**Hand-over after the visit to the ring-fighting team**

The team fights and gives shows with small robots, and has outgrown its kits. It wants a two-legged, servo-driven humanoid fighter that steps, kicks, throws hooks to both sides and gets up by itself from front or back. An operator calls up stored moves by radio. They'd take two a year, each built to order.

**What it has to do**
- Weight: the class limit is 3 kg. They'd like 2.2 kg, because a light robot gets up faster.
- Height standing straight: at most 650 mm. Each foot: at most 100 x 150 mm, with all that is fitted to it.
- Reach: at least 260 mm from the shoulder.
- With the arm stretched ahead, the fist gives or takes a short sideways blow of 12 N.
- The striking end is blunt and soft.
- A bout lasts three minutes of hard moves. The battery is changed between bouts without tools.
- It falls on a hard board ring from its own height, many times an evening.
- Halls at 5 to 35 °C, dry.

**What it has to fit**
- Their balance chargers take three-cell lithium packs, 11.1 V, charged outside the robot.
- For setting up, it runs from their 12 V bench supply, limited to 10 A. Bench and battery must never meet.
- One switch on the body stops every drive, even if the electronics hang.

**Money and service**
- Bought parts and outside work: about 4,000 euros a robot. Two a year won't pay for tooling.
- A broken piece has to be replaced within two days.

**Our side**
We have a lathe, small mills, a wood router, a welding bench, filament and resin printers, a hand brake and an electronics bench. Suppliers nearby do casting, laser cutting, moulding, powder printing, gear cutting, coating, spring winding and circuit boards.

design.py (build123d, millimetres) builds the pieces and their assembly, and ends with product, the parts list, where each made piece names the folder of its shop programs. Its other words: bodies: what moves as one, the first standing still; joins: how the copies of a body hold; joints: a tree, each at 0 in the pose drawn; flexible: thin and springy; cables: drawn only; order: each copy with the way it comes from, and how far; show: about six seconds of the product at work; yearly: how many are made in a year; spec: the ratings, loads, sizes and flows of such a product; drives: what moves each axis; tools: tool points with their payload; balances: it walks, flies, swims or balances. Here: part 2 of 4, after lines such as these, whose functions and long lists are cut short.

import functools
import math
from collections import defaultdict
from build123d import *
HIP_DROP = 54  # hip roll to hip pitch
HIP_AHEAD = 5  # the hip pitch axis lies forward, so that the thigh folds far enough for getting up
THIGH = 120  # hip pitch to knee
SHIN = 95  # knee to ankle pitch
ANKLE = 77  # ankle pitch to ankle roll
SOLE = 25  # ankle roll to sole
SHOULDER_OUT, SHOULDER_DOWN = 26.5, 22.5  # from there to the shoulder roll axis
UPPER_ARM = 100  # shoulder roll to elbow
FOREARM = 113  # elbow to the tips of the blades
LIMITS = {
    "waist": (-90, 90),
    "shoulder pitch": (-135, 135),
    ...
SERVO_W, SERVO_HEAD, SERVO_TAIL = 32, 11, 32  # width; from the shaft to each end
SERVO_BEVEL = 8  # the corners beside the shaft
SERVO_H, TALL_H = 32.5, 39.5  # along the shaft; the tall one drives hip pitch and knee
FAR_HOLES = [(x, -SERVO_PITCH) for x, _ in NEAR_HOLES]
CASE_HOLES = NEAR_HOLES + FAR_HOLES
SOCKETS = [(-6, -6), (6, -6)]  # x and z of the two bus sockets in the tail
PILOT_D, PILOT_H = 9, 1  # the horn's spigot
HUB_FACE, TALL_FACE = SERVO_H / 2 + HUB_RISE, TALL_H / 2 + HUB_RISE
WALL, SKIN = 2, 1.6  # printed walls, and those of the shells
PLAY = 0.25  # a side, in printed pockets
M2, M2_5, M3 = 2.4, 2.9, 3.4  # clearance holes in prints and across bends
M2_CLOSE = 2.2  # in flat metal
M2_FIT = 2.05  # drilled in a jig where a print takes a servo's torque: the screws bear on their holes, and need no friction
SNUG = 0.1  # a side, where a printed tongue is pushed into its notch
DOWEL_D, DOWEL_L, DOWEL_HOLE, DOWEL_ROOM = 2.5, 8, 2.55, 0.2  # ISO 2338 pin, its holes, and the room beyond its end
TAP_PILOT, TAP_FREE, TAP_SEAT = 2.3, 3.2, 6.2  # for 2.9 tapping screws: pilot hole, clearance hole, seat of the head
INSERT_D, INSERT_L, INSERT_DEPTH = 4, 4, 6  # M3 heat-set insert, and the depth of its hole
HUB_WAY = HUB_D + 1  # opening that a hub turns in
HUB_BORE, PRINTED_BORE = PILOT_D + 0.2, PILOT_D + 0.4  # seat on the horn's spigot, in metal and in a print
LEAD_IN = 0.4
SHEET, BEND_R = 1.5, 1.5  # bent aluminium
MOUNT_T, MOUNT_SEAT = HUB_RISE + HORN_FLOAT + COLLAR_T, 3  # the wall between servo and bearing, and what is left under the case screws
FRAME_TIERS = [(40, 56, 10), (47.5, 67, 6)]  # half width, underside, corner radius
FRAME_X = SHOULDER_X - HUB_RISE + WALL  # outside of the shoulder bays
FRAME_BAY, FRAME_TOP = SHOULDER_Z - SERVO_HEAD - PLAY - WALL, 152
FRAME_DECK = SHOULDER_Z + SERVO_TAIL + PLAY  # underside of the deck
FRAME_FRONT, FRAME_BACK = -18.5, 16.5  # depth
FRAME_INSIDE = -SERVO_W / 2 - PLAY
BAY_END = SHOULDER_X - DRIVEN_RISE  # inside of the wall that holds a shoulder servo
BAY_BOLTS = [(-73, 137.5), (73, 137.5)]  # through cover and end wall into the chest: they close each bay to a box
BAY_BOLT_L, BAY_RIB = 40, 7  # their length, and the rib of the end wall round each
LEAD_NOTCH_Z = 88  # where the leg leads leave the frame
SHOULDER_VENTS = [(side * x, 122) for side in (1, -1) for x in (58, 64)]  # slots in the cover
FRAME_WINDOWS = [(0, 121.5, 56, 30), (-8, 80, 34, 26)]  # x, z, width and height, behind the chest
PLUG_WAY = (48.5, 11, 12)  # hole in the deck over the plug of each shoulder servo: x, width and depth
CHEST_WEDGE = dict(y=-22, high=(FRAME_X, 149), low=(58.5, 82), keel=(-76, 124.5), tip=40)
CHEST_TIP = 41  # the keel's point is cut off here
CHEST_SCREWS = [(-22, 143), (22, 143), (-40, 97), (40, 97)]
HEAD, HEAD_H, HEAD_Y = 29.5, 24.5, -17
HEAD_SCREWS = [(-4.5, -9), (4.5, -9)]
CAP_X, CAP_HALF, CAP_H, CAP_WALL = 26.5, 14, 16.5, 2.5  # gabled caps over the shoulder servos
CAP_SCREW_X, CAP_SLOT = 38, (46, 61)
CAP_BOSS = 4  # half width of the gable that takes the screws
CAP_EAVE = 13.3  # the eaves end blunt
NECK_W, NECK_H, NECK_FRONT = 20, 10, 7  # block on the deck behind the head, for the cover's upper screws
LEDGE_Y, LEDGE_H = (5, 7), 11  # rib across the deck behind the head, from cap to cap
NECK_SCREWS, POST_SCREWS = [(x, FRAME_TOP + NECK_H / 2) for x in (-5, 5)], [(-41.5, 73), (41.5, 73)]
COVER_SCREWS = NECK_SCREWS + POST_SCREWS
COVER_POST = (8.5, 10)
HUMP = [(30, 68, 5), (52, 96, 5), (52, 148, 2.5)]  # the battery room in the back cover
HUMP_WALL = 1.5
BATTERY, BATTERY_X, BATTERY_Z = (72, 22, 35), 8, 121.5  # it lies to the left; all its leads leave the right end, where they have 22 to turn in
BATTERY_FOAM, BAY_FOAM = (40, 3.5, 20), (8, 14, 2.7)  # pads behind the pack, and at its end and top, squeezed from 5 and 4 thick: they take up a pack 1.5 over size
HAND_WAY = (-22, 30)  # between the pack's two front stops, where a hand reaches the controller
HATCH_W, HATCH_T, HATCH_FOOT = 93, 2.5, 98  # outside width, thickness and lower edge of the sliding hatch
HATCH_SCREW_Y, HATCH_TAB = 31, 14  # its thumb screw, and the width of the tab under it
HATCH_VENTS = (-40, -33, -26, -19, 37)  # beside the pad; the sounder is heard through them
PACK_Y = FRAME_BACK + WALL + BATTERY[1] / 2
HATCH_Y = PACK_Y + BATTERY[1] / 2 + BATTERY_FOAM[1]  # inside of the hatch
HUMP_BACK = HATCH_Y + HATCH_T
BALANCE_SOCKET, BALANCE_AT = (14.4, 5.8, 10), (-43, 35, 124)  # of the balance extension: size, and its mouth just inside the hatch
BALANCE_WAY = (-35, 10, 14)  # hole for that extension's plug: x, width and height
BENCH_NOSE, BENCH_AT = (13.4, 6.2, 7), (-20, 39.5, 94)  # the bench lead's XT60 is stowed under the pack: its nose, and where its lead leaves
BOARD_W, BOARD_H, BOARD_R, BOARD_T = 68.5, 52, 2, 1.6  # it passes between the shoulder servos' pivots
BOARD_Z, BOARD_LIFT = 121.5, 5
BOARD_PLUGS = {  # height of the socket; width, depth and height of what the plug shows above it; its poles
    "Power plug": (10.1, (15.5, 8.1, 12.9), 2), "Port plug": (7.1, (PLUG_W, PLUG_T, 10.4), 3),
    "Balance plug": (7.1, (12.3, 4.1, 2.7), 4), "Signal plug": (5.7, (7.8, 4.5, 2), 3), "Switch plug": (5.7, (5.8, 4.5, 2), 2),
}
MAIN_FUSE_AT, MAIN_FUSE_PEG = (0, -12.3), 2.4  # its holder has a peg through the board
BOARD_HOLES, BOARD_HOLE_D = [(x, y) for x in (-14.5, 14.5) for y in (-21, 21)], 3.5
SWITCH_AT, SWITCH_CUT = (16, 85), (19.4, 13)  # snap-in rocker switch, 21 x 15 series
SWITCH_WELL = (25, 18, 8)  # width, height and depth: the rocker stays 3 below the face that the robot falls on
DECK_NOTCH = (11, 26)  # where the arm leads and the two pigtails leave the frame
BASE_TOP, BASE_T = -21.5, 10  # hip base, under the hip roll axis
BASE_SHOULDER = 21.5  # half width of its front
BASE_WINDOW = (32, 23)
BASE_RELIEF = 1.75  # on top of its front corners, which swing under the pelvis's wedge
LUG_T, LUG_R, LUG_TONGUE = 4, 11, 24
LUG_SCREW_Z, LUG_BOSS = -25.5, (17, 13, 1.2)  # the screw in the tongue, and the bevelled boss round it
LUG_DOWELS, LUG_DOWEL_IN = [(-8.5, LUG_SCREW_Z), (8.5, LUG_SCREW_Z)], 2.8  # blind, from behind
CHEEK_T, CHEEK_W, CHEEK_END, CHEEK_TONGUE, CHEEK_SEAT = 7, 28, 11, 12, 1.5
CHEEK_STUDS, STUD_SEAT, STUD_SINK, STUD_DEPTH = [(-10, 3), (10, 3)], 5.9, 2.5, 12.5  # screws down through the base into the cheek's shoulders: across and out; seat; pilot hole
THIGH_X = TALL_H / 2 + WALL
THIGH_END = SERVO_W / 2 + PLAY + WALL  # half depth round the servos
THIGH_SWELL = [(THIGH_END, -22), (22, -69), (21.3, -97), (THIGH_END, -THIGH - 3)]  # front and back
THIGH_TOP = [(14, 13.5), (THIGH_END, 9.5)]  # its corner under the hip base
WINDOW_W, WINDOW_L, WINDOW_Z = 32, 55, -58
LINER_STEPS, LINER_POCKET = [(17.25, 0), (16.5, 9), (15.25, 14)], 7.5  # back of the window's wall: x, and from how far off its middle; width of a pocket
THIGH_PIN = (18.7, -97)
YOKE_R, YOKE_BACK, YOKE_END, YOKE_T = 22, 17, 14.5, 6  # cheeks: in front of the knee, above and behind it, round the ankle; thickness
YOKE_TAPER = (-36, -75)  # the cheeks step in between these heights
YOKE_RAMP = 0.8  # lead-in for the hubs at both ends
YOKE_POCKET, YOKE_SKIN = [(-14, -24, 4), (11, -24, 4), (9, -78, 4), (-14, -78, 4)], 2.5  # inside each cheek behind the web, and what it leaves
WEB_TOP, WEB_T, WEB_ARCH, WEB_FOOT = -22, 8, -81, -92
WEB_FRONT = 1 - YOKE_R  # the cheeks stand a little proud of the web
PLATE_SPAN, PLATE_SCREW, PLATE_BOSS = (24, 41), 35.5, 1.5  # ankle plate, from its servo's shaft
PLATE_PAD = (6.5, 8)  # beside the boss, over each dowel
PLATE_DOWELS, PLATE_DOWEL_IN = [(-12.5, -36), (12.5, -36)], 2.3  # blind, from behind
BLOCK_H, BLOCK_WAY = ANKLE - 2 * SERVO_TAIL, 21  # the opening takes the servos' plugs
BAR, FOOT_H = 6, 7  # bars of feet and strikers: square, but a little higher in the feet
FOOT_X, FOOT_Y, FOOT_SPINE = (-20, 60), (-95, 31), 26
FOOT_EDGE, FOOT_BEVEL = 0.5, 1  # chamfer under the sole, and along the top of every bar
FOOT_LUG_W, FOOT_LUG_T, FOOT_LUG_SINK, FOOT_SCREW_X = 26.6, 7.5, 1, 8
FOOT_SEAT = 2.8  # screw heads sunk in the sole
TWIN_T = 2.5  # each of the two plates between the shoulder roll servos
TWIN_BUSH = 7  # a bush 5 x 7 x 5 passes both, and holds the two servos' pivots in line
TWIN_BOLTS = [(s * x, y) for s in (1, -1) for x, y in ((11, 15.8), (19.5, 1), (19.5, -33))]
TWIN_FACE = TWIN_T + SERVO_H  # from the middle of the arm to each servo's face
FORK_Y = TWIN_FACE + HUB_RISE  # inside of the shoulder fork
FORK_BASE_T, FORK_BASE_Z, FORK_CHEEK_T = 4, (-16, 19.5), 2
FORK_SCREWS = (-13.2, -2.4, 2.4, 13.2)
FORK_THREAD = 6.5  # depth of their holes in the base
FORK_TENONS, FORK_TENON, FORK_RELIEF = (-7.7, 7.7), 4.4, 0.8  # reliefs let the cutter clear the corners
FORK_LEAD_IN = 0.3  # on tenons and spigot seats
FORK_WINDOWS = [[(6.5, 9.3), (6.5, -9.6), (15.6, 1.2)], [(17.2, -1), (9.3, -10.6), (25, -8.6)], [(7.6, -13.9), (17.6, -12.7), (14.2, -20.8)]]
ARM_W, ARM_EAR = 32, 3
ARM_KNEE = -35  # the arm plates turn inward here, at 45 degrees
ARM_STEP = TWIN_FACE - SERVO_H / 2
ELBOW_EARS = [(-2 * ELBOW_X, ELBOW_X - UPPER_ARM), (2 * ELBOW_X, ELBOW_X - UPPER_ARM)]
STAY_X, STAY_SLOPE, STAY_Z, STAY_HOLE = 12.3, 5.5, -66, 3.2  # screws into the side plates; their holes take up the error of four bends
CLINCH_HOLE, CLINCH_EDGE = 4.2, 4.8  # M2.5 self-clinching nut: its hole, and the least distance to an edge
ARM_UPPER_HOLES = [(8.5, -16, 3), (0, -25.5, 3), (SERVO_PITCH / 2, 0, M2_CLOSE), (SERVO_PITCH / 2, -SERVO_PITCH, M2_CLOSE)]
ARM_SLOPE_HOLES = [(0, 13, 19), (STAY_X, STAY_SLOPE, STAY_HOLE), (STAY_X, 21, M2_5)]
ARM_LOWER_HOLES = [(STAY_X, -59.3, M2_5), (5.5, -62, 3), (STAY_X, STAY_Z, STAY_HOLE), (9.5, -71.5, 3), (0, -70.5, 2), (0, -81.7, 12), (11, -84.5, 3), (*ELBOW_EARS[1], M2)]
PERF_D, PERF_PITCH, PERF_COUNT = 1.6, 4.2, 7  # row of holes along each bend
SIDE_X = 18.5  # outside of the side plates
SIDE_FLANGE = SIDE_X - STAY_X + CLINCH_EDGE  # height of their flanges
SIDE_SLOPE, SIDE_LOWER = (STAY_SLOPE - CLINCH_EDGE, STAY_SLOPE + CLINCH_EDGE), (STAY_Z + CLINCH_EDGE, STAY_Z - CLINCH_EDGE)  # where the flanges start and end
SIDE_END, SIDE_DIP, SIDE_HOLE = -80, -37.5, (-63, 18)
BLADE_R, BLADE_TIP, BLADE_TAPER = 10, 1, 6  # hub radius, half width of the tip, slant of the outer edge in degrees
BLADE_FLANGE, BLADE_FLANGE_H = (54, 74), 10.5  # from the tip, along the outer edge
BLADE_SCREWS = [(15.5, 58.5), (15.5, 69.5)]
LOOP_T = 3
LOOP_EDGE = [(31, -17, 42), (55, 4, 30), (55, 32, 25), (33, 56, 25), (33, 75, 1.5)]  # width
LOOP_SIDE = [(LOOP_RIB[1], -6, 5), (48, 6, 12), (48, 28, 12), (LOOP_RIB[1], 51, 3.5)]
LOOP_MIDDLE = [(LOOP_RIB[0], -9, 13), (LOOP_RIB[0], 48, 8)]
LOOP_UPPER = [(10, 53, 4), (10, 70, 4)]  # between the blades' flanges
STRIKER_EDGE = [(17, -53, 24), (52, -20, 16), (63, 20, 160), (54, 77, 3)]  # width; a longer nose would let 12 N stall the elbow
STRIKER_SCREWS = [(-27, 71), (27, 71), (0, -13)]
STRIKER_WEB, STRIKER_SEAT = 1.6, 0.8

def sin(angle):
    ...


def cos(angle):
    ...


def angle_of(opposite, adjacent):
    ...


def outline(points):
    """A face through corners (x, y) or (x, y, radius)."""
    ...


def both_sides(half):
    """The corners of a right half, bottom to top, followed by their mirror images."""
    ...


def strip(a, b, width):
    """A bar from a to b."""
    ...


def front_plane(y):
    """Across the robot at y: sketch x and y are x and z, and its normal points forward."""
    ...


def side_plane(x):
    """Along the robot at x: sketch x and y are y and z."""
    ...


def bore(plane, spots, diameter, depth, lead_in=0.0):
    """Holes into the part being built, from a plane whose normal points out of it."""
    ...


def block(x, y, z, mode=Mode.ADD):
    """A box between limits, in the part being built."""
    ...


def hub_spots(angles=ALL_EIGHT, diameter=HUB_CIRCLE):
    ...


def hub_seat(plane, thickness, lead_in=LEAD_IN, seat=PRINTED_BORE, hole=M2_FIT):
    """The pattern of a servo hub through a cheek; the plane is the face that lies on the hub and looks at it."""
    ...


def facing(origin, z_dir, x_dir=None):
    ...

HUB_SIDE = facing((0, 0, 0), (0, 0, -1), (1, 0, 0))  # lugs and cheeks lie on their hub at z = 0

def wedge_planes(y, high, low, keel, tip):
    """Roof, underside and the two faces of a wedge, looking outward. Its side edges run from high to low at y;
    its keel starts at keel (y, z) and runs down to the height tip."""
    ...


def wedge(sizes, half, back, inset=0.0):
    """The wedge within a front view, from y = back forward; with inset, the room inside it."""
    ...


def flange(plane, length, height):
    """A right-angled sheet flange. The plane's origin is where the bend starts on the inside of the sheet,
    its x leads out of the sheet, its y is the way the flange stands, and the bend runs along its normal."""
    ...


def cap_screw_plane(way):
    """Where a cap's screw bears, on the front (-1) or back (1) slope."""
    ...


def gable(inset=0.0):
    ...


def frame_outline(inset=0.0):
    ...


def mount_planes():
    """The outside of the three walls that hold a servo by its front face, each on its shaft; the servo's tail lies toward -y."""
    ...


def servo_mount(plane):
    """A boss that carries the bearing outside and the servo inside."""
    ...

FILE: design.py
def make_torso_frame():
    """A tray, open to the back, with the waist servo on its floor and a shoulder servo in each upper corner."""
    back = facing((0, FRAME_BACK, 0), (0, 1, 0), (-1, 0, 0))
    board_posts = [(x, BOARD_Z + y) for x, y in BOARD_HOLES]
    rib = (BAY_BOLTS[1][1] - BAY_RIB / 2, BAY_BOLTS[1][1] + BAY_RIB / 2)
    with BuildPart() as frame:
        for inset, front, mode in ((0, FRAME_FRONT, Mode.ADD), (WALL, FRAME_INSIDE, Mode.SUBTRACT)):
            with BuildPart(mode=mode) as tray:
                with BuildSketch(front_plane(FRAME_BACK)):
                    add(outline(frame_outline(inset)))
                extrude(amount=FRAME_BACK - front)
                for half, _, radius in FRAME_TIERS:
                    upright = tray.edges().filter_by(Axis.Z).group_by(Axis.Y)[0]
                    fillet([e for e in upright if abs(abs(e.center().X) - half + inset) < 0.01], radius - inset)
        with BuildSketch(front_plane(FRAME_BACK)):
            with Locations(*POST_SCREWS):
                RectangleRounded(*COVER_POST, 1)
        extrude(amount=INSERT_DEPTH + 3)
        block((-NECK_W / 2, NECK_W / 2), (NECK_FRONT, FRAME_BACK), (FRAME_TOP, FRAME_TOP + NECK_H))
        block((PLAY - CAP_X, CAP_X - PLAY), LEDGE_Y, (FRAME_TOP, FRAME_TOP + LEDGE_H))
        with BuildSketch(front_plane(FRAME_INSIDE)):
            for x, z, width, height in FRAME_WINDOWS:
                with Locations((x, z)):
                    RectangleRounded(width, height, 5)
        extrude(amount=FRAME_INSIDE - FRAME_FRONT, mode=Mode.SUBTRACT)
        bore(back, COVER_SCREWS, INSERT_D, INSERT_DEPTH)
        with BuildSketch(front_plane(FRAME_INSIDE + BOARD_LIFT)):
            with Locations(*board_posts):
                Circle(INSERT_D)
        extrude(amount=BOARD_LIFT)
        bore(back.offset(FRAME_INSIDE + BOARD_LIFT - FRAME_BACK), board_posts, INSERT_D, INSERT_DEPTH)
        bore(front_plane(FRAME_FRONT), CHEST_SCREWS, TAP_FREE, FRAME_INSIDE - FRAME_FRONT)
        for side in (1, -1):
            block((side * BAY_END, side * FRAME_X), (FRAME_FRONT, FRAME_BACK), (FRAME_BAY, FRAME_TOP))  # end wall
            block((side * (BAY_END + MOUNT_T), side * FRAME_X), (-FRAME_BACK, FRAME_BACK), (FRAME_BAY, rib[0]), Mode.SUBTRACT)  # the bearing's housing lies here
            block((side * (BAY_END + MOUNT_SEAT), side * FRAME_X), (FRAME_INSIDE, FRAME_BACK), (rib[1], FRAME_DECK), Mode.SUBTRACT)
            with BuildSketch(Plane.XY.offset(FRAME_TOP)):
                with Locations((side * PLUG_WAY[0], side * SOCKETS[1][0])):
                    RectangleRounded(*PLUG_WAY[1:], 2.5)
                with Locations((side * sum(DECK_NOTCH) / 2, LEDGE_Y[1])):
                    RectangleRounded(DECK_NOTCH[1] - DECK_NOTCH[0], FRAME_BACK, 2.5, align=(Align.CENTER, Align.MIN))
            extrude(amount=FRAME_DECK - FRAME_TOP, mode=Mode.SUBTRACT)
            block((side * 44, side * 50), (6, FRAME_BACK), (LEAD_NOTCH_Z - 6, LEAD_NOTCH_Z + 6), Mode.SUBTRACT)
            with BuildSketch(side_plane(side * CAP_SCREW_X)):
                add(gable(CAP_WALL))
            extrude(amount=CAP_BOSS, both=True)
            for way in (1, -1):
                seat = cap_screw_plane(way)
                bore(facing((side * CAP_SCREW_X, seat.origin.Y, seat.origin.Z), seat.z_dir), [(0, 0)], TAP_PILOT, 10.4)
        for plane in mount_planes():
            servo_mount(plane)
        bore(back, BAY_BOLTS, M3, FRAME_BACK - FRAME_FRONT)
    return frame.part


def make_shoulder_cap():
    with BuildPart() as cap:
        with BuildSketch(side_plane(CAP_X)):
            add(gable())
        extrude(amount=FRAME_X - CAP_X)
        chamfer(cap.edges().sort_by(Axis.Z)[-1], 0.8)
        with BuildSketch(side_plane(CAP_X + WALL)):
            add(gable(CAP_WALL))
        extrude(amount=FRAME_X - CAP_X - 2 * WALL, mode=Mode.SUBTRACT)
        with BuildSketch(side_plane(CAP_SCREW_X + CAP_BOSS + 0.5)):  # room for the servo's plug
            add(gable(SKIN))
        extrude(amount=FRAME_X - WALL - CAP_SCREW_X - CAP_BOSS - 0.5, mode=Mode.SUBTRACT)
        block(CAP_SLOT, (-CAP_HALF, CAP_HALF), (FRAME_TOP, FRAME_TOP + 7), Mode.SUBTRACT)
        for way in (1, -1):
            split(bisect_by=facing((0, way * CAP_EAVE, 0), (0, way, 0)), keep=Keep.BOTTOM)
            bore(cap_screw_plane(way), [(0, 0)], TAP_FREE, CAP_WALL)
            bore(cap_screw_plane(way).offset(2), [(0, 0)], TAP_SEAT + 0.6, 2)
    return cap.part


def head_plane():
    """The chest's roof under the middle of the head."""
    roof = wedge_planes(**CHEST_WEDGE)[0]
    return roof.shift_origin(roof.origin + roof.y_dir * ((HEAD_Y - roof.origin.Y) / roof.y_dir.Y))


def make_chest_shell():
    high, low = CHEST_WEDGE["high"], CHEST_WEDGE["low"]
    slant = (high[0] - low[0]) / (high[1] - low[1])

    def front_view(inset):
        return [(low[0] - slant * (low[1] - 30) - inset, 30), (high[0] - inset, high[1]), (high[0] - inset, 160)]

    with BuildPart() as room:
        add(wedge(CHEST_WEDGE, front_view(WALL + 1), FRAME_FRONT, SKIN))
        fillet([e for e in room.edges() if e.bounding_box().min.Y < -40], 0.8)
    with BuildPart() as posts:
        with BuildSketch(front_plane(FRAME_FRONT)):
            with Locations(*CHEST_SCREWS, *BAY_BOLTS):
                Circle(3.75)
        extrude(amount=50)
    with BuildPart() as shell:
        add(wedge(CHEST_WEDGE, front_view(0), FRAME_FRONT))
        fillet([e for e in shell.edges() if e.bounding_box().min.Y < -40], 1.2)
        split(bisect_by=Plane.XY.offset(CHEST_TIP), keep=Keep.TOP)
        with BuildSketch(side_plane(60), side_plane(-FRAME_X)):  # rounded fronts of the shoulder bays
            with BuildLine():
                Polyline((-21.5, 111), (FRAME_FRONT, FRAME_BAY), (FRAME_FRONT, 147), (-21, 147))
                ThreePointArc((-21, 147), (-25, 129), (-21.5, 111))
            make_face()
        extrude(amount=FRAME_X - 60)
        add(room.part - posts.part, mode=Mode.SUBTRACT)
        bore(facing((0, FRAME_FRONT, 0), (0, 1, 0), (-1, 0, 0)), CHEST_SCREWS, TAP_PILOT, 8.5)
        bore(facing((0, FRAME_FRONT, 0), (0, 1, 0), (-1, 0, 0)), BAY_BOLTS, INSERT_D, INSERT_L + 0.2)
        bore(head_plane(), HEAD_SCREWS, TAP_FREE, SKIN)
    return shell.part


def make_head():
    """Stands square on the chest's roof, and reaches down to the frame's deck behind it."""
    roof = head_plane()
    with BuildPart() as head:
        with BuildSketch(Plane.XY.offset(HEAD_H)):
            RectangleRounded(HEAD, HEAD, 0.6, rotation=45)
        extrude(amount=-HEAD_H - 10)
        chamfer(head.edges().group_by(Axis.Z)[-1], 0.4)
        with BuildSketch(Plane.XY.offset(HEAD_H - SKIN)):
            Rectangle(HEAD - 2 * SKIN, HEAD - 2 * SKIN, rotation=45)
            for x, y in HEAD_SCREWS:  # their bosses join the front walls
                with Locations((1.5 * x, y - abs(x) / 2)):
                    SlotCenterToCenter(math.hypot(x, x), TAP_SEAT, rotation=-math.copysign(45, x), mode=Mode.SUBTRACT)
        extrude(amount=-HEAD_H - 10, mode=Mode.SUBTRACT)
        step = roof.to_local_coords(Vector(0, FRAME_FRONT - PLAY, FRAME_TOP + PLAY))
        far = roof.to_local_coords(Vector(0, FRAME_BACK, FRAME_TOP + PLAY))
        with BuildSketch(Plane.YZ):
            Polygon((-HEAD, 0), (-HEAD, -HEAD), (far.Y, -HEAD), (far.Y, far.Z), (step.Y, step.Z), (step.Y - 0.8, 0), align=None)
        extrude(amount=HEAD, both=True, mode=Mode.SUBTRACT)
        bore(facing((0, 0, 0), (0, 0, -1), (-1, 0, 0)), HEAD_SCREWS, TAP_PILOT, 9)
    return head.part


def hatch_section(play=0.0):
    """Seen from above: a dovetail, whose narrow face is flush with the back of the cover."""
    return outline(both_sides([(HATCH_W / 2 + HATCH_T - 1 + play, HATCH_Y), (HATCH_W / 2 + HATCH_T - 1 + play, HATCH_Y + 1), (HATCH_W / 2 + play, HUMP_BACK)]))


def make_back_cover():
    """Closes the frame. Behind a hatch it carries the pack, the balance socket and the stowed bench plug; the main switch sits in a well"""
    top, wall_x = HUMP[-1][1], HUMP[-1][0] - 1
    right, left = BATTERY_X - BATTERY[0] / 2 - PLAY, BATTERY_X + BATTERY[0] / 2 + BAY_FOAM[2]
    shelf = BATTERY_Z - BATTERY[2] / 2
    roof, front = shelf + BATTERY[2] + BAY_FOAM[2], FRAME_BACK + WALL
    pack_back, panel = PACK_Y + BATTERY[1] / 2 - PLAY, HUMP_BACK - SWITCH_WELL[2]
    (socket_x, mouth, socket_z), (high, wide, long) = BALANCE_AT, BALANCE_SOCKET
    holster = BENCH_AT[2] - BOARD_PLUGS["Power plug"][1][2]
    with BuildPart() as cover:
        with BuildSketch(front_plane(HUMP_BACK)):
            add(outline(both_sides(HUMP)))
        extrude(amount=HUMP_BACK - FRAME_BACK)
        chamfer(cover.edges().group_by(Axis.Y)[-1], 1)
        with BuildSketch(front_plane(front)):
            add(outline(frame_outline()))
            with Locations((0, FRAME_TOP)):
                RectangleRounded(NECK_W, 2 * NECK_H, 2)
            with Locations(*SHOULDER_VENTS):
                SlotOverall(22, 3, rotation=90, mode=Mode.SUBTRACT)
        extrude(amount=WALL)
        with BuildSketch(front_plane(HATCH_Y)) as room:
            add(outline(both_sides(HUMP)))
            offset(amount=-HUMP_WALL)
        extrude(amount=HATCH_Y - front, mode=Mode.SUBTRACT)
        with BuildSketch(front_plane(front)):  # the way through to the controller; what is left beside it are the pack's front stops
            side_x = FRAME_TIERS[1][0] - 2 * WALL
            add(outline([(-side_x, 0), (side_x, 0), (side_x, shelf - WALL), (HAND_WAY[1], shelf - WALL), (HAND_WAY[1], roof, 5), (HAND_WAY[0], roof, 5), (HAND_WAY[0], shelf + 1), (-side_x, shelf + 1)]))
            add(room.sketch_local, mode=Mode.INTERSECT)
            with Locations((BALANCE_WAY[0], socket_z)):
                RectangleRounded(*BALANCE_WAY[1:], 1.5)
        extrude(amount=WALL, mode=Mode.SUBTRACT)
        for side in (1, -1):
            with BuildSketch(Plane.XY.offset(HATCH_FOOT - WALL)):  # rail under the hatch's edge
                add(outline([(side * left, HATCH_Y), (side * left, HATCH_Y - 1), (side * wall_x, HATCH_Y - 1 - wall_x + left), (side * wall_x, HATCH_Y)]))
            extrude(amount=top - WALL / 2 - HATCH_FOOT + WALL)
        block((HAND_WAY[1] + 10, wall_x), (FRAME_BACK, pack_back), (shelf - WALL, shelf))  # ledge at the closed end
        block((left, wall_x), (PACK_Y - BAY_FOAM[1] / 2, HATCH_Y), (BATTERY_Z - BAY_FOAM[0] / 2, BATTERY_Z + BAY_FOAM[0] / 2))
        block((right - 1.5, right), (FRAME_BACK, front + 4), (shelf + 1, roof))  # low stop at the leads' end
        block((-INSERT_D, INSERT_D), (front, pack_back), (roof, top))
        bore(Plane.XY.offset(top), [(0, HATCH_SCREW_Y)], INSERT_D, INSERT_L + 1)
        block((-wall_x, socket_x + wide / 2), (front, mouth - 4), (socket_z - high / 2 - HUMP_WALL, socket_z + high / 2 + HUMP_WALL))  # seat of the balance socket
        block((socket_x - wide / 2, right - 2), (mouth - long, mouth), (socket_z - high / 2 - SNUG, socket_z + high / 2 + SNUG), Mode.SUBTRACT)
        block((socket_x - wide / 2, BALANCE_WAY[0]), (front, mouth), (socket_z - 4, socket_z + 4), Mode.SUBTRACT)
        with BuildSketch(Plane.XY.offset(holster)):  # holster of the bench plug
            with Locations(BENCH_AT[:2]):
                Rectangle(BENCH_NOSE[0] + 2 * HUMP_WALL, 2 * (HATCH_Y - BENCH_AT[1]) + 1)
                Rectangle(BENCH_NOSE[0] + 2 * SNUG, BENCH_NOSE[1] + 2 * SNUG, mode=Mode.SUBTRACT)
        extrude(amount=-BENCH_NOSE[2])
        with BuildSketch(front_plane(HATCH_Y)):
            with Locations(SWITCH_AT):
                RectangleRounded(SWITCH_WELL[0] + 2 * HUMP_WALL, SWITCH_WELL[1] + 2 * HUMP_WALL, 2 + HUMP_WALL)
        extrude(amount=HATCH_Y - panel + WALL)
        with BuildSketch(side_plane(SWITCH_AT[0] - SWITCH_WELL[0] / 2)):  # bracket under the pack's middle; the pack's leads lift out in front of it
            well = SWITCH_AT[1] + SWITCH_WELL[1] / 2
            add(outline([(HATCH_Y, well), (HATCH_Y, HATCH_FOOT), (pack_back, shelf), (PACK_Y, shelf), (PACK_Y, shelf - WALL), (panel - WALL, well)]))
        extrude(amount=2 * WALL)
        with BuildSketch(Plane.XY.offset(HATCH_FOOT)):
            add(hatch_section(PLAY))
        extrude(amount=top - HATCH_FOOT, mode=Mode.SUBTRACT)
        block((-left, left), (HATCH_Y - BATTERY_FOAM[1] - PLAY, HATCH_Y), (roof, top), Mode.SUBTRACT)  # the pad comes down through here
        with BuildSketch(front_plane(HUMP_BACK)):
            with Locations(SWITCH_AT):
                RectangleRounded(*SWITCH_WELL[:2], 2)
        extrude(amount=SWITCH_WELL[2], mode=Mode.SUBTRACT)
        with BuildSketch(front_plane(panel)):
            with Locations(SWITCH_AT):
                Rectangle(*SWITCH_CUT)
        extrude(amount=WALL, mode=Mode.SUBTRACT)
        bore(front_plane(FRAME_BACK), COVER_SCREWS + BAY_BOLTS, M3, WALL)
    return cover.part


def make_battery_hatch():
    """Slides down in the cover's dovetail, and a thumb screw holds its tab"""
    top = HUMP[-1][1]
    with BuildPart() as hatch:
        with BuildSketch(Plane.XY.offset(HATCH_FOOT + PLAY)):
            add(hatch_section())
        extrude(amount=top + WALL - HATCH_FOOT - PLAY)
        chamfer(hatch.edges().group_by(Axis.Z)[0], LEAD_IN)
        with BuildSketch(Plane.XY.offset(top)):
            add(outline(both_sides([(HATCH_TAB / 2, HATCH_SCREW_Y - HATCH_TAB / 2, 5), (HATCH_TAB / 2, HATCH_Y - 4, 3), (HATCH_W / 2, HATCH_Y - 4, 1), (HATCH_W / 2, HATCH_Y)])))
        extrude(amount=WALL)
        bore(Plane.XY.offset(top + WALL), [(0, HATCH_SCREW_Y)], M3, WALL)
        with BuildSketch(front_plane(HATCH_Y)):  # thinned inside its rim, except for the pad's seat and a rib
            with Locations((0, (HATCH_FOOT + top) / 2)):
                RectangleRounded(HATCH_W - 6, top - HATCH_FOOT - 6, 3)
            with Locations((BATTERY_X, BATTERY_Z)):
                Rectangle(BATTERY_FOAM[0], BATTERY_FOAM[2], mode=Mode.SUBTRACT)
                Rectangle(WALL, 2 * BATTERY[2], mode=Mode.SUBTRACT)
        extrude(amount=HUMP_WALL - HATCH_T, mode=Mode.SUBTRACT)
        with BuildSketch(front_plane(HUMP_BACK)):
            with Locations(*[(x, BATTERY_Z) for x in HATCH_VENTS]):
                SlotOverall(30, 3.5, rotation=90)
        extrude(amount=HATCH_T, mode=Mode.SUBTRACT)
    return hatch.part


def make_controller():
    """The bare board"""
    with BuildPart() as board:
        with BuildSketch():
            RectangleRounded(BOARD_W, BOARD_H, BOARD_R)
            with Locations(*BOARD_HOLES):
                Circle(BOARD_HOLE_D / 2, mode=Mode.SUBTRACT)
            with Locations(MAIN_FUSE_AT):
                Circle(MAIN_FUSE_PEG / 2, mode=Mode.SUBTRACT)
        extrude(amount=BOARD_T)
    return board.part


# ================================================================ leg
BASE_MIDDLE = BASE_TOP - BASE_T / 2


def thigh_room():
    """Seen from the side, what the thigh's front sweeps under the hip base at the end of its range, with 1 to spare."""
    over, reach = LIMITS["hip pitch"][1] - 90, 40
    with BuildSketch() as room:
        with Locations(Location((-HIP_AHEAD, -HIP_DROP, 0), -over)), Locations((0, THIGH_END + 1)):
            Rectangle(reach, reach, align=(Align.MAX, Align.MAX))
    return room.sketch


def stud_spots():
    """Where the screws into the two cheeks pass the hip base."""
    return [(s * (TALL_FACE + out), across - HIP_AHEAD) for s in (1, -1) for across, out in CHEEK_STUDS]


def make_hip_base():
    """A cross between the two lugs above and the two cheeks below; its front is bevelled underneath for the thigh."""
    x, y, span = TALL_FACE + CHEEK_T, HUB_FACE + LUG_T, (BASE_TOP - BASE_T, BASE_TOP)
    lug, cheek = LUG_TONGUE / 2 + SNUG, CHEEK_TONGUE / 2 + SNUG
    with BuildPart() as base:
        with BuildSketch(Plane.XY.offset(BASE_TOP)):
            add(outline(both_sides([(BASE_SHOULDER, -y), (x, -HIP_AHEAD - CHEEK_W / 2), (x, CHEEK_W / 2 - HIP_AHEAD), (BASE_SHOULDER, y)])))
        extrude(amount=-BASE_T)
        chamfer(base.edges().group_by(Axis.Z)[0], 0.5)
        with BuildSketch(Plane.YZ):
            add(thigh_room())
        extrude(amount=TALL_FACE - PLAY, both=True, mode=Mode.SUBTRACT)
        for s in (1, -1):
            block((-lug, lug), (s * HUB_FACE, s * y), span, Mode.SUBTRACT)
            block((s * TALL_FACE, s * x), (-HIP_AHEAD - cheek, cheek - HIP_AHEAD), span, Mode.SUBTRACT)
            block((s * BASE_SHOULDER, s * x), (-y, -HIP_AHEAD - cheek), (BASE_TOP - BASE_RELIEF, BASE_TOP), Mode.SUBTRACT)
            bore(facing((0, s * HUB_FACE, LUG_SCREW_Z), (0, s, 0)), [(0, 0)], TAP_PILOT, 12)
            bore(facing((s * TALL_FACE, -HIP_AHEAD, BASE_MIDDLE), (s, 0, 0)), [(0, 0)], TAP_PILOT, 12)
        bore(front_plane(-HUB_FACE), LUG_DOWELS, DOWEL_HOLE, DOWEL_L - LUG_DOWEL_IN, 0.3)
        bore(Plane.XY.offset(BASE_TOP), stud_spots(), TAP_FREE, BASE_T)
        bore(Plane.XY.offset(BASE_TOP), stud_spots(), STUD_SEAT, STUD_SINK)
        with BuildSketch(Plane.XY.offset(BASE_TOP)):
            RectangleRounded(*BASE_WINDOW, 6)
        extrude(amount=-BASE_T, mode=Mode.SUBTRACT)
    return base.part


def tapered_lug(half_width, foot):
    """Outline from a round head about the origin down to a foot at y = foot."""
    reach = math.hypot(half_width, foot)
    touch = angle_of(foot, half_width) + math.degrees(math.acos(LUG_R / reach))
    with BuildSketch() as lug:
        Circle(LUG_R)
        add(outline(both_sides([(half_width, foot), (LUG_R * cos(touch), LUG_R * sin(touch))])))
    return lug.sketch


def make_hip_lug():
    """The hip roll's torque passes by one shoulder and the far dowel: 190 N at stall."""
    width, height, rise = LUG_BOSS
    with BuildPart() as lug:
        with BuildSketch():
            add(tapered_lug(BASE_SHOULDER - 0.5, BASE_TOP))
            with Locations((0, BASE_MIDDLE)):
                Rectangle(LUG_TONGUE, BASE_T)
        extrude(amount=LUG_T)
        chamfer(lug.edges().group_by(Axis.Z)[-1], 0.6)
        chamfer([e for e in lug.edges().group_by(Axis.Z)[0] if e.center().Y < BASE_TOP - 1 and abs(e.center().X) > 1], LEAD_IN)
        with BuildSketch(Plane.XY.offset(LUG_T)):
            with Locations((0, LUG_SCREW_Z + 1.5)):
                Rectangle(width, height)
        extrude(amount=rise, taper=70)
        with BuildSketch(Plane.XY.offset(LUG_T)):  # seat of the head, open downward
            with Locations((0, LUG_SCREW_Z - BASE_T / 2)):
                SlotCenterToCenter(BASE_T, TAP_SEAT, rotation=90)
        extrude(amount=rise, mode=Mode.SUBTRACT)
        with BuildSketch(facing((0, 0, -HUB_FACE), (1, 0, 0), (0, 0, -1))):
            add(thigh_room())
        extrude(amount=LUG_TONGUE, both=True, mode=Mode.SUBTRACT)
        hub_seat(HUB_SIDE, LUG_T)
        bore(Plane.XY.offset(LUG_T), [(0, LUG_SCREW_Z)], TAP_FREE, LUG_T)
        bore(HUB_SIDE, [(x, -z) for x, z in LUG_DOWELS], DOWEL_HOLE, LUG_DOWEL_IN + DOWEL_ROOM, 0.3)
    return lug.part

def make_hip_cheek():
    """Two screws draw its shoulders up against the base, and take the hip pitch's torque as a pull: 170 N at stall."""
    top = HIP_DROP + BASE_TOP
    screw = [(0, HIP_DROP + BASE_MIDDLE)]
    with BuildPart() as cheek:
        extrude(outline(both_sides([(CHEEK_W / 2, -CHEEK_END, 4), (CHEEK_W / 2, top - BASE_T), (CHEEK_TONGUE / 2, top - BASE_T), (CHEEK_TONGUE / 2, top, 1)])), amount=CHEEK_T)
        chamfer(cheek.edges().group_by(Axis.Z)[-1], 0.5)
        hub_seat(HUB_SIDE, CHEEK_T)
        bore(Plane.XY.offset(CHEEK_T), screw, TAP_FREE, CHEEK_T)
        bore(Plane.XY.offset(CHEEK_T), screw, TAP_SEAT, CHEEK_SEAT)
        bore(facing((0, top - BASE_T, 0), (0, 1, 0), (-1, 0, 0)), CHEEK_STUDS, TAP_PILOT, STUD_DEPTH)
    return cheek.part


@functools.cache
def thigh_swell():
    return Edge.make_spline([Vector(p) for p in THIGH_SWELL], tangents=[Vector(0, -1), Vector(-0.2, -1)])


def thigh_faces():
    """The outside of a thigh half, on the shafts of the hip pitch and the knee servo."""
    return [facing((THIGH_X, 0, z), (1, 0, 0), (0, way, 0)) for z, way in ((0, 1), (-THIGH, -1))]


def make_thigh_half():
    """Two of these, one turned round, close over the hip pitch and knee servos."""
    pocket, wall = SERVO_W / 2 + PLAY, TALL_H / 2
    nose = (SERVO_W / 2 - SERVO_BEVEL, SERVO_HEAD + 2.5)
    stops = (-SERVO_TAIL - PLAY, SERVO_TAIL + PLAY - THIGH)
    with BuildPart() as half:
        with BuildSketch(Plane.YZ):
            with BuildLine():
                Polyline((0, THIGH_TOP[0][1]), *THIGH_TOP, THIGH_SWELL[0])
                add(thigh_swell())
                Polyline(THIGH_SWELL[-1], (nose[0], -THIGH - nose[1]), (0, -THIGH - nose[1]))
                mirror(about=Plane.YZ)
            make_face()
        extrude(amount=THIGH_X)
        chamfer(half.edges().group_by(Axis.X)[-1], 0.6)
        chamfer(half.edges().group_by(Axis.X)[0], 0.3)  # the seam
        block((0, wall), (-pocket, pocket), (-THIGH - 20, 20), Mode.SUBTRACT)
        with BuildSketch(Plane.YZ):  # room for spare lead between the servos
            add(outline(both_sides([(pocket, -THIGH), (18.6, -104), (19.6, stops[1] + WALL), (19.6, -62), (pocket, stops[0] - WALL)])))
            with Locations(*both_sides([THIGH_PIN])):
                Rectangle(2 * (THIGH_PIN[0] - pocket), 6, mode=Mode.SUBTRACT)
        extrude(amount=wall, mode=Mode.SUBTRACT)
        block((12, wall), (-19.7, 19.7), (WINDOW_Z - 18, WINDOW_Z + 10))  # cheek of the window
        block((12, wall), (-18, 18), (WINDOW_Z + 10, WINDOW_Z + 18))
        for x, start in LINER_STEPS:  # pockets behind it, narrow enough to be bridged
            with BuildSketch(side_plane(x)):
                with Locations((0, WINDOW_Z)), GridLocations(LINER_POCKET + 1, 18 + start, 4, 2):
                    Rectangle(LINER_POCKET, 18 - start)
            extrude(amount=wall - x, mode=Mode.SUBTRACT)
        for z, way in zip(stops, (-1, 1)):  # the servos' tails stop here
            block((wall - 3, wall), (-pocket - 0.5, pocket + 0.5), (z, z + way * WALL))
        with BuildSketch(Plane.XZ):
            with Locations((0, WINDOW_Z)):
                Ellipse(WINDOW_W / 2, WINDOW_L / 2)
        extrude(amount=30, both=True, mode=Mode.SUBTRACT)
        for face in thigh_faces():
            bore(face, [(0, 0)], HUB_WAY, WALL)
            bore(face, CASE_HOLES, M2_FIT, WALL)
        with Locations(facing((0, *THIGH_PIN), (-1, 0, 0))):
            Cone(1.05, 0.85, 2.5, align=(Align.CENTER, Align.CENTER, Align.MIN))
        bore(facing((0, -THIGH_PIN[0], THIGH_PIN[1]), (-1, 0, 0)), [(0, 0)], 2.5, 3)
    return half.part


def yoke_hubs():
    """The four faces of the shin yoke that lie on hubs, and the way from each to its end of the yoke."""
    return [(facing((side * x, 0, z), (-side, 0, 0), (0, 1, 0)), way) for side in (1, -1) for x, z, way in ((TALL_FACE, 0, 1), (HUB_FACE, -SHIN, -1))]


def make_shin_yoke():
    """Two cheeks that span knee and ankle, joined in front by a web.
    It slides on with 0.25 of clearance, which is the end play of an idler hub; the screws then draw the hub out against its cheek."""
    end = -SHIN - YOKE_END
    with BuildPart() as side_view:
        with BuildSketch(Plane.YZ):
            add(outline([(-YOKE_R, YOKE_BACK + 1, YOKE_R - 1), (-YOKE_R, -SHIN - 6, 6), (-12, end, 6), (YOKE_END - 1, end, YOKE_END - 1), (YOKE_BACK + 0.5, YOKE_BACK + 1, YOKE_BACK)]))
        extrude(amount=TALL_FACE + YOKE_T, both=True)

    def front_view(extra):
        return outline(both_sides([(HUB_FACE + extra, end - 1), (HUB_FACE + extra, YOKE_TAPER[1], 40), (TALL_FACE + extra, YOKE_TAPER[0], 40), (TALL_FACE + extra, YOKE_R + 1)]))

    with BuildPart() as web:
        with BuildSketch(Plane.YZ):
            add(outline([(WEB_FRONT, WEB_TOP, 1), (WEB_FRONT, WEB_FOOT), (WEB_T / 2 - YOKE_R, WEB_FOOT), (WEB_T / 2 - YOKE_R, WEB_TOP - 16), (WEB_T - YOKE_R, WEB_TOP - 4), (WEB_T - YOKE_R, WEB_TOP, 1.5)]))
        extrude(amount=TALL_FACE + 1, both=True)
        with BuildSketch(front_plane(-YOKE_R - 1)):  # arch over the ankle servo, rising to the rear
            with BuildLine():
                ThreePointArc((-HUB_FACE - 1, WEB_FOOT - 1.5), (0, WEB_ARCH - 0.5), (HUB_FACE + 1, WEB_FOOT - 1.5))
                Polyline((HUB_FACE + 1, WEB_FOOT - 1.5), (HUB_FACE + 1, end), (-HUB_FACE - 1, end), (-HUB_FACE - 1, WEB_FOOT - 1.5))
            make_face()
        extrude(amount=WEB_T, dir=(0, cos(30), sin(30)), mode=Mode.SUBTRACT)
    with BuildPart() as pockets:
        with BuildSketch(Plane.XZ):
            add(front_view(YOKE_T - YOKE_SKIN))
        extrude(amount=YOKE_R, both=True)
        with BuildSketch(Plane.YZ):
            add(outline(YOKE_POCKET))
        extrude(amount=TALL_FACE + YOKE_T, both=True, mode=Mode.INTERSECT)
    with BuildPart() as gap:
        with BuildSketch(Plane.XZ):
            add(front_view(0))
            add(outline(both_sides([(TALL_FACE, HUB_WAY / 2), (TALL_FACE + YOKE_RAMP, YOKE_BACK + 2)])))
            add(outline(both_sides([(HUB_FACE + YOKE_RAMP, end - 1), (HUB_FACE, -SHIN - HUB_WAY / 2)])))
        extrude(amount=YOKE_R + 5, both=True)
        add(pockets.part)
        add(web.part, mode=Mode.SUBTRACT)
    with BuildPart() as yoke:
        with BuildSketch(Plane.XZ):
            add(front_view(YOKE_T))
        extrude(amount=YOKE_R + 5, both=True)
        add(side_view.part, mode=Mode.INTERSECT)
        fillet([e for f in yoke.faces() if abs(f.normal_at().X) > 0.9 for e in f.edges() if e.bounding_box().size.Y < 25 and abs(e.center().Y) > 3 or e.center().Z > 5 or e.center().Z < -SHIN], 1.8)
        add(gap.part, mode=Mode.SUBTRACT)
        for hub, way in yoke_hubs():
            x, _, z = hub.origin
            hub_seat(hub, YOKE_T, 0)
            block((x, x - hub.z_dir.X * (PILOT_H + PLAY)), (-PRINTED_BORE / 2, PRINTED_BORE / 2), (z, z + way * (YOKE_R + 1)), Mode.SUBTRACT)  # the horn's spigot slides in here
    return yoke.part


def block_faces():
    """The four faces that the ankle plates lie on, each about its servo's shaft."""
    half = SERVO_H / 2
    return [face for s in (1, -1) for face in (facing((s * half, 0, 0), (s, 0, 0), (0, s, 0)), facing((0, s * half, -ANKLE), (0, s, 0), (s, 0, 0)))]


def make_ankle_block():
    """Between the tails of the two ankle servos; their leads are laid in its open grooves before the tails close them"""
    top, bottom, half = -SERVO_TAIL, -SERVO_TAIL - BLOCK_H, SERVO_H / 2
    with BuildPart() as ankle:
        with BuildSketch(Plane.XY.offset(top)):
            RectangleRounded(SERVO_H, SERVO_H, 1.5)
            RectangleRounded(BLOCK_WAY, BLOCK_WAY, 1, mode=Mode.SUBTRACT)
        extrude(amount=-BLOCK_H)
        for s in (1, -1):
            groove = (s * 3.5, s * 9)
            block(groove, (-half, half), (top - 3.8, top), Mode.SUBTRACT)
            block((-half, half), groove, (bottom, bottom + 3.8), Mode.SUBTRACT)
        for face in block_faces():
            bore(face, [(0, -PLATE_SCREW)], TAP_PILOT, 8)
            bore(face, PLATE_DOWELS, DOWEL_HOLE, DOWEL_L - PLATE_DOWEL_IN, 0.3)
    return ankle.part


def make_ankle_plate():
    """Ties a servo's tail to the ankle block, and its two dowels take the torque, 80 N each at stall; drawn on the servo's face, about its shaft."""
    near, far = PLATE_SPAN
    with BuildPart() as plate:
        extrude(outline(both_sides([(SERVO_W / 2, -far, 1.5), (SERVO_W / 2, -near, 2)])), amount=WALL)
        with BuildSketch(Plane.XY.offset(WALL)):
            with Locations((0, -PLATE_SCREW + 0.5)):
                Rectangle(17, 11.6)
        extrude(amount=PLATE_BOSS, taper=45)
        with BuildSketch(Plane.XY.offset(WALL)):
            with Locations(*PLATE_DOWELS):
                RectangleRounded(*PLATE_PAD, 0.5)
        extrude(amount=PLATE_BOSS)
        bore(HUB_SIDE, [(x, -y) for x, y in PLATE_DOWELS], DOWEL_HOLE, PLATE_DOWEL_IN + DOWEL_ROOM, 0.3)
        bore(Plane.XY.offset(WALL), FAR_HOLES, M2_FIT, WALL)
        bore(Plane.XY.offset(WALL + PLATE_BOSS), [(0, -PLATE_SCREW)], TAP_FREE, WALL + PLATE_BOSS)
    return plate.part


FOOT_TOP = FOOT_H - SOLE
FOOT_SCREWS = [(x, s * (HUB_FACE + FOOT_LUG_T / 2)) for x in (-FOOT_SCREW_X, FOOT_SCREW_X) for s in (1, -1)]


def make_foot_lug():
    base = FOOT_TOP - FOOT_LUG_SINK
    with BuildPart() as lug:
        extrude(tapered_lug(FOOT_LUG_W / 2, base), amount=FOOT_LUG_T)
        with BuildSketch(Plane.YZ):  # thinned round the hub
            Polygon((-12.5, FOOT_LUG_T), (-9.5, LUG_T), (LUG_R, LUG_T), (LUG_R, FOOT_LUG_T), align=None)
        extrude(amount=FOOT_LUG_W, both=True, mode=Mode.SUBTRACT)
        hub_seat(HUB_SIDE, LUG_T)
        bore(facing((0, base, FOOT_LUG_T / 2), (0, -1, 0), (1, 0, 0)), [(-FOOT_SCREW_X, 0), (FOOT_SCREW_X, 0)], TAP_PILOT, 7.2)
    return lug.part


def foot(toe_rib):
    """A left foot, about the ankle roll axis."""
    (x0, x1), (y0, y1) = FOOT_X, FOOT_Y
    node, spine = -46, FOOT_SPINE + BAR / 2
    rim = outline([(x0, y0, 4), (x1, y0, 4), (x1, y1, 4), (x0, y1, 4)])
    sole = facing((0, 0, -SOLE), (0, 0, -1), (1, 0, 0))
    with BuildPart() as frame:
        with BuildSketch(Plane.XY.offset(-SOLE)):
            add(rim)
            add(outline([(x0 + BAR, y0 + BAR), (x1 - BAR, y0 + BAR), (x1 - BAR, y1 - BAR), (x0 + BAR, y1 - BAR)]), mode=Mode.SUBTRACT)
            add(strip((FOOT_SPINE, node), (FOOT_SPINE, y1 - 1), BAR))
            add(strip((FOOT_SPINE - 3, node + 3), (x1 - 4, y0 + 4), BAR))
            add(strip((FOOT_SPINE, 0), (x1 - 4, y1 - 4), BAR))
            add(outline([(x0 + 1, -y1), (7, -y1), (21.5, node), (spine, node), (spine, -18), (x0 + 1, -18)]))  # under the front lug
            add(outline([(x0 + 2, 12), (spine, 12), (spine, y1 - 2), (x0 + 2, y1 - 2)]))  # under the rear lug
            if toe_rib:
                add(strip((21, node + 3), (x0 + 4, y0 + 4), BAR))
        extrude(amount=FOOT_H)
        chamfer(frame.faces().sort_by(Axis.Z)[-1].edges(), FOOT_BEVEL)
        chamfer(frame.faces().sort_by(Axis.Z)[0].outer_wire().edges(), FOOT_EDGE)
        for s in (1, -1):  # seats of the lugs
            block((-FOOT_LUG_W / 2 - PLAY, FOOT_LUG_W / 2 + PLAY), (s * (HUB_FACE - PLAY), s * (HUB_FACE + FOOT_LUG_T + PLAY)), (FOOT_TOP - FOOT_LUG_SINK, FOOT_TOP), Mode.SUBTRACT)
        bore(sole, FOOT_SCREWS, TAP_FREE, FOOT_H)
        bore(sole, FOOT_SCREWS, TAP_SEAT, FOOT_SEAT)
    return frame.part


def make_left_foot():
    return foot(toe_rib=False)


def make_right_foot():
    """It has one rib more than the left, to the inner toe."""
    with BuildPart() as right:
        add(mirror(foot(toe_rib=True), about=Plane.YZ, mode=Mode.PRIVATE))
    return right.part


# ================================================================ arm
def fork_base_outline():
    """Seen from the shoulder horn: x is fore and aft."""
    (low, high), tip, half = FORK_BASE_Z, FORK_Y + FORK_CHEEK_T, FORK_TENON / 2
    with BuildSketch() as base:
        add(outline(both_sides([(FORK_Y, low), (FORK_Y, high)])))
        with Locations(*[(0, z) for z in FORK_TENONS]):
            add(outline(both_sides([(tip - FORK_LEAD_IN, -half), (tip, FORK_LEAD_IN - half), (tip, half - FORK_LEAD_IN), (tip - FORK_LEAD_IN, half)])))
        with Locations(*[(s * FORK_Y, z + k * (FORK_TENON / 2 + FORK_RELIEF)) for s in (1, -1) for z in FORK_TENONS for k in (1, -1)]):
            Circle(FORK_RELIEF, mode=Mode.SUBTRACT)
        with Locations(*[(s * 21.5, (low + high) / 2) for s in (1, -1)]):  # lightening
            RectangleRounded(18, 27, 4, mode=Mode.SUBTRACT)
    return base.sketch


def make_fork_base():
    with BuildPart() as base:
        extrude(fork_base_outline(), amount=FORK_BASE_T)
        hub_seat(HUB_SIDE, FORK_BASE_T, FORK_LEAD_IN, HUB_BORE, M2_CLOSE)
        for s in (1, -1):
            for z in FORK_SCREWS:
                bore(facing((s * FORK_Y, z, FORK_BASE_T / 2), (s, 0, 0)), [(0, 0)], 2, FORK_THREAD)
    return base.part


def fork_cheek_outline():
    """Seen from the front, about the base's inner face on the shoulder pitch axis."""
    mid, hub = FORK_BASE_T / 2, (SHOULDER_OUT, -SHOULDER_DOWN)
    with BuildSketch() as cheek:
        with BuildLine(mode=Mode.PRIVATE) as rounds:
            CenterArc((mid, FORK_SCREWS[-1]), 3.5, 0, 360)
            CenterArc((mid, FORK_SCREWS[0]), 3.5, 0, 360)
            CenterArc(hub, 10.8, 0, 360)
        make_hull(rounds.edges())
        for window in FORK_WINDOWS:
            add(outline([(*p, 0.8) for p in window]), mode=Mode.SUBTRACT)
        with Locations(*[(mid, z) for z in FORK_TENONS]):
            Rectangle(FORK_BASE_T + 0.1, FORK_TENON + 0.1, mode=Mode.SUBTRACT)
            with GridLocations(FORK_BASE_T + 0.1 - 2 * FORK_RELIEF, FORK_TENON + 0.1, 2, 2):
                Circle(FORK_RELIEF, mode=Mode.SUBTRACT)
        with Locations(*[(mid, z) for z in FORK_SCREWS]):
            Circle(M2_CLOSE / 2, mode=Mode.SUBTRACT)
        with Locations(hub):
            Circle(HUB_BORE / 2, mode=Mode.SUBTRACT)
            with Locations(*hub_spots()):
                Circle(M2_CLOSE / 2, mode=Mode.SUBTRACT)
    return cheek.sketch


def make_fork_cheek():
    with BuildPart() as cheek:
        extrude(fork_cheek_outline(), amount=FORK_CHEEK_T)
        chamfer(cheek.edges().filter_by(GeomType.CIRCLE).filter_by(lambda e: abs(e.radius - HUB_BORE / 2) < 0.01), FORK_LEAD_IN)
    return cheek.part


TWIN_SCREWS = [CASE_HOLES[0], CASE_HOLES[3]]


def make_twin_plate():
    """One on the back of each shoulder roll servo; the heads of its screws lie in the other plate's large holes."""
    face = Plane.XY.offset(TWIN_T)
    with BuildPart() as plate:
        extrude(outline(both_sides([(22.7, -36.2, 3), (22.7, 2, 3), (12.8, 19, 3)])), amount=TWIN_T)
        bore(face, [(0, 0)], TWIN_BUSH, TWIN_T)
        bore(face, TWIN_SCREWS, M2_FIT, TWIN_T)
        bore(face, TWIN_BOLTS, M2, TWIN_T)
        bore(face, [(-x, y) for x, y in TWIN_SCREWS], 4.6, TWIN_T)
        with BuildSketch():  # lightening
            with Locations((0, -19.5)):
                RectangleRounded(18, 24, 4)
        extrude(amount=TWIN_T, mode=Mode.SUBTRACT)
    return plate.part


def arm_plate_outline():
    """The front view of an upper-arm plate."""
    (ear_x, ear_z), half = ELBOW_EARS[1], ARM_W / 2
    with BuildSketch() as view:
        add(outline(both_sides([(ear_x - 4, ear_z + 1.2, 4), (ear_x + 0.6, ear_z - 5.4, 2.6), (ear_x + 4.8, ear_z + 0.2, 2.6), (half, ear_z + 8, 3), (half, ARM_EAR, 2.4)])))
        Circle(HUB_WAY / 2 + 0.3, mode=Mode.SUBTRACT)
        fillet([v for v in view.vertices() if v.Y > ARM_EAR - 0.01 and abs(v.X) < 12], 2)
    return view.sketch


def slope_plane(offset=0.0):
    """The slanting part of the front arm plate: y runs up the slope to the upper bend; offset is outward from its inside."""
    return facing((0, -TWIN_FACE, ARM_KNEE), (0, -sin(45), -cos(45)), (1, 0, 0)).offset(offset)


def mirrored_holes(holes):
    return sorted({(s * x, place, d) for x, place, d in holes for s in (1, -1)})


def make_arm_plate():
    """Drawn in front of the arm. It steps in from the twin shoulder servos to the single elbow servo."""
    shift, outer = SHEET * math.tan(math.radians(22.5)), BEND_R + SHEET
    top, knee, foot_z, end = ARM_EAR, ARM_KNEE, ARM_KNEE - ARM_STEP, -UPPER_ARM
    wide, slim = -TWIN_FACE, -SERVO_H / 2
    perforation = [((k - PERF_COUNT // 2) * PERF_PITCH, 0) for k in range(PERF_COUNT)]
    bend_normal = Vector(0, -cos(22.5), -sin(22.5))
    with BuildPart() as plate:
        with BuildSketch(Plane.YZ):
            add(outline([(wide, top), (wide - SHEET, top), (wide - SHEET, knee - shift, outer), (slim - SHEET, foot_z - shift, BEND_R),
                         (slim - SHEET, end), (slim, end), (slim, foot_z, outer), (wide, knee, BEND_R)]))
        extrude(amount=ARM_W, both=True)
        with BuildSketch(Plane.XZ):
            add(arm_plate_outline())
        extrude(amount=TWIN_FACE + 5, mode=Mode.INTERSECT)
        for plane, holes, way in ((front_plane(wide - SHEET), ARM_UPPER_HOLES, 1), (slope_plane(SHEET), ARM_SLOPE_HOLES, -1), (front_plane(slim - SHEET), ARM_LOWER_HOLES, 1)):
            for x, place, d in mirrored_holes(holes):
                bore(plane, [(x, way * place)], d, SHEET)
        for y, z in ((wide, knee), (slim, foot_z)):
            bore(facing((0, y, z), bend_normal, (1, 0, 0)).offset(3), perforation, PERF_D, 4)
    return plate.part


def side_bends():
    """Upper and lower end of the side plate's two rear bends on its web, as (y, z)."""
    back = BEND_R + SHEET
    slope = [(TWIN_FACE - (u + back) * cos(45), ARM_KNEE - (u - back) * sin(45)) for u in SIDE_SLOPE]
    return [slope, [(SERVO_H / 2 - back, z) for z in SIDE_LOWER]]


def side_web_outline():
    (top, _), ((y, _), _) = side_bends()
    corner = (y, top[1] - (top[0] - y))
    with BuildSketch() as web:
        add(outline(both_sides([(y, SIDE_END, 3), corner, top, (top[0] - 1.5, top[1] + 1.5), (top[0] - 8, top[1] + 1.5, 3), (top[0] - 14, SIDE_DIP, 3)])))
        with Locations((0, SIDE_HOLE[0])):
            Circle(SIDE_HOLE[1] / 2, mode=Mode.SUBTRACT)
    return web.sketch


def stay_planes():
    """Where the truss screws meet the inside of the front arm plate, on the +x side."""
    slope = slope_plane()
    return [slope.shift_origin(slope.from_local_coords((STAY_X, -STAY_SLOPE))), front_plane(-SERVO_H / 2).shift_origin((STAY_X, -SERVO_H / 2, STAY_Z))]


def side_nuts():
    """Mouth and outward direction of the holes for the side plate's four self-clinching nuts."""
    return [[Vector(v.X, way * v.Y, v.Z) for v in (plane.origin, plane.z_dir)] for plane in stay_planes() for way in (1, -1)]


def make_arm_side():
    """Drawn on the +x side; its four flanges stand behind the arm plates."""
    with BuildPart() as side:
        with BuildSketch(side_plane(SIDE_X - SHEET)):
            add(side_web_outline())
        extrude(amount=SHEET)
        for way in (1, -1):
            for bend in side_bends():
                start, end = (Vector(SIDE_X - SHEET, way * y, z) for y, z in bend[::-way])
                along = (end - start).normalized()
                flange(facing(start, along, Vector(-1, 0, 0).cross(along)), (end - start).length, SIDE_FLANGE)
        for at, outward in side_nuts():
            bore(facing(at, outward), [(0, 0)], CLINCH_HOLE, SHEET)
    return side.part


def loop_plane():
    """The inner face of the forearm loop, on the blades' outer edges: x is fore and aft, y runs up from their tips."""
    return facing((BLADE_TIP, 0, -FOREARM), (cos(BLADE_TAPER), 0, -sin(BLADE_TAPER)), (0, 1, 0))


def blade_point(along, inward):
    """x and z of a point measured from the tip along the blade's outer edge, and in from it."""
    p = loop_plane().from_local_coords((0, along, -inward))
    return p.X, p.Z


def blade_outline():
    low, high = BLADE_FLANGE
    back, relief = BEND_R + SHEET, BEND_R + 1.5 * SHEET
    shoulder = (BLADE_R - BLADE_TIP) / sin(BLADE_TAPER)
    edge = [(0, 0), (low - SHEET, 0), (low - SHEET, relief), (low, relief), (low, back), (high, back), (high, relief), (high + SHEET, relief), (high + SHEET, 0), (shoulder, 0)]
    with BuildSketch() as blade:
        add(outline([(-BLADE_TIP, -FOREARM), *[blade_point(*p) for p in edge], (BLADE_R, 0), (-BLADE_R, 0)]))
        Circle(BLADE_R)
        Circle(HUB_BORE / 2, mode=Mode.SUBTRACT)
        with Locations(*hub_spots()):
            Circle(M2_CLOSE / 2, mode=Mode.SUBTRACT)
    return blade.sketch


def make_blade():
    """In front of the left forearm and behind the right."""
    loop = loop_plane()
    x, z = blade_point(BLADE_FLANGE[0], BEND_R + SHEET)
    with BuildPart() as blade:
        with BuildSketch(front_plane(-HUB_FACE)):
            add(blade_outline())
        extrude(amount=SHEET)
        flange(facing((x, -HUB_FACE, z), loop.y_dir, loop.z_dir), BLADE_FLANGE[1] - BLADE_FLANGE[0], BLADE_FLANGE_H)
        bore(loop, [(-x, y) for x, y in BLADE_SCREWS], M2_5, SHEET)
    return blade.part


def make_mirrored_blade():
    with BuildPart() as blade:
        add(mirror(make_blade(), about=Plane.XZ, mode=Mode.PRIVATE))
    return blade.part


LOOP_THREADS = both_sides(BLADE_SCREWS) + STRIKER_SCREWS


def loop_outline():
    with BuildSketch() as loop:
        add(outline(both_sides(LOOP_EDGE)))
        for window in (LOOP_MIDDLE, LOOP_UPPER):
            add(outline(both_sides(window)), mode=Mode.SUBTRACT)
        for s in (1, -1):
            add(outline([(s * x, y, r) for x, y, r in LOOP_SIDE]), mode=Mode.SUBTRACT)
    return loop.sketch


def make_forearm_loop():
    with BuildPart() as loop:
        extrude(loop_outline(), amount=LOOP_T)
        bore(Plane.XY.offset(LOOP_T), LOOP_THREADS, 2.5, LOOP_T)
    return loop.part


def make_striker():
    """An open paddle on the outside of the forearm loop, which it touches at z = 0."""
    edge = outline(both_sides(STRIKER_EDGE))
    top, nose = STRIKER_EDGE[-1][1], STRIKER_EDGE[0][1]
    shield = [(8, -22), (36, -2), (60, 20), (60, 25)]
    with BuildPart() as striker:
        with BuildSketch():
            add(edge)
            offset(amount=-BAR, mode=Mode.SUBTRACT)
            add(strip((-60, top - 5.5), (60, top - 5.5), 10))
            add(outline(both_sides(shield)))
            add(strip((0, -20), (0, nose), BAR + 2))
            for s in (1, -1):
                add(strip((s * 4, -16), (s * 17, nose + 4), BAR - 1))
            add(edge, mode=Mode.INTERSECT)
        extrude(amount=BAR)
        for face in (striker.faces().sort_by(Axis.Z)[k] for k in (0, -1)):
            chamfer(striker.edges().filter_by(lambda e, rim=face.outer_wire(): rim.distance_to(e.center()) < 1e-4), 1)
        with BuildSketch():  # the shield is a thin web between its ribs, which leaves room for the ties
            for s in (1, -1):
                add(outline([(s * 4, -15, 2), (s * 8, -17.5, 2), (s * 34, 1, 2), (s * 54, 21, 1), (s * 4, 21, 2)]))
        extrude(amount=BAR - STRIKER_WEB, mode=Mode.SUBTRACT)
        bore(Plane.XY.offset(BAR), STRIKER_SCREWS, M2_5, BAR)
        bore(Plane.XY.offset(BAR), STRIKER_SCREWS, 5.4, STRIKER_SEAT)
    return striker.part


# ================================================================ layout: every copy's place and body, in the order of assembly
PLACES, BODIES = defaultdict(list), defaultdict(list)
JOINS, JOINTS, DRIVES, TOOLS = [], [], [], []
SERVOS = {}  # by name: body and place of the case, for the leads
SERVO_DATA = {  # stall torque in N m, a third of it in steady use; degrees a second; amps at stall; grams
    "Servo": dict(height=SERVO_H, peak=2.4, rated=0.8, speed=400, amps=2.1, grams=61),
    "Leg servo": dict(height=SERVO_H, peak=4.0, rated=1.3, speed=335, amps=2.9, grams=61),  # ankles, and the waist, which 12 N on a hook loads with 3.5 N m
    "Hip servo": dict(height=SERVO_H, peak=5.5, rated=1.8, speed=335, amps=4.0, grams=69, motor="brushless"),  # on one leg, the hip roll holds 1.6 N m
    "Tall servo": dict(height=TALL_H, peak=4.0, rated=1.3, speed=335, amps=2.9, grams=72),
}
FLIP, TURN = Rot(0, 180, 0), Rot(0, 0, 180)
X, Y, Z = Vector(1, 0, 0), Vector(0, 1, 0), Vector(0, 0, 1)


def point(frame, at=(0, 0, 0)):
    return tuple((frame * Pos(at)).position)


def heading(frame, direction):
    return tuple((frame * Pos(direction)).position - frame.position)


def upright(frame, origin, normal):
    """A place in a link whose z is normal and whose y points up the link."""
    return frame * Location(facing(origin, normal, Z.cross(normal)))
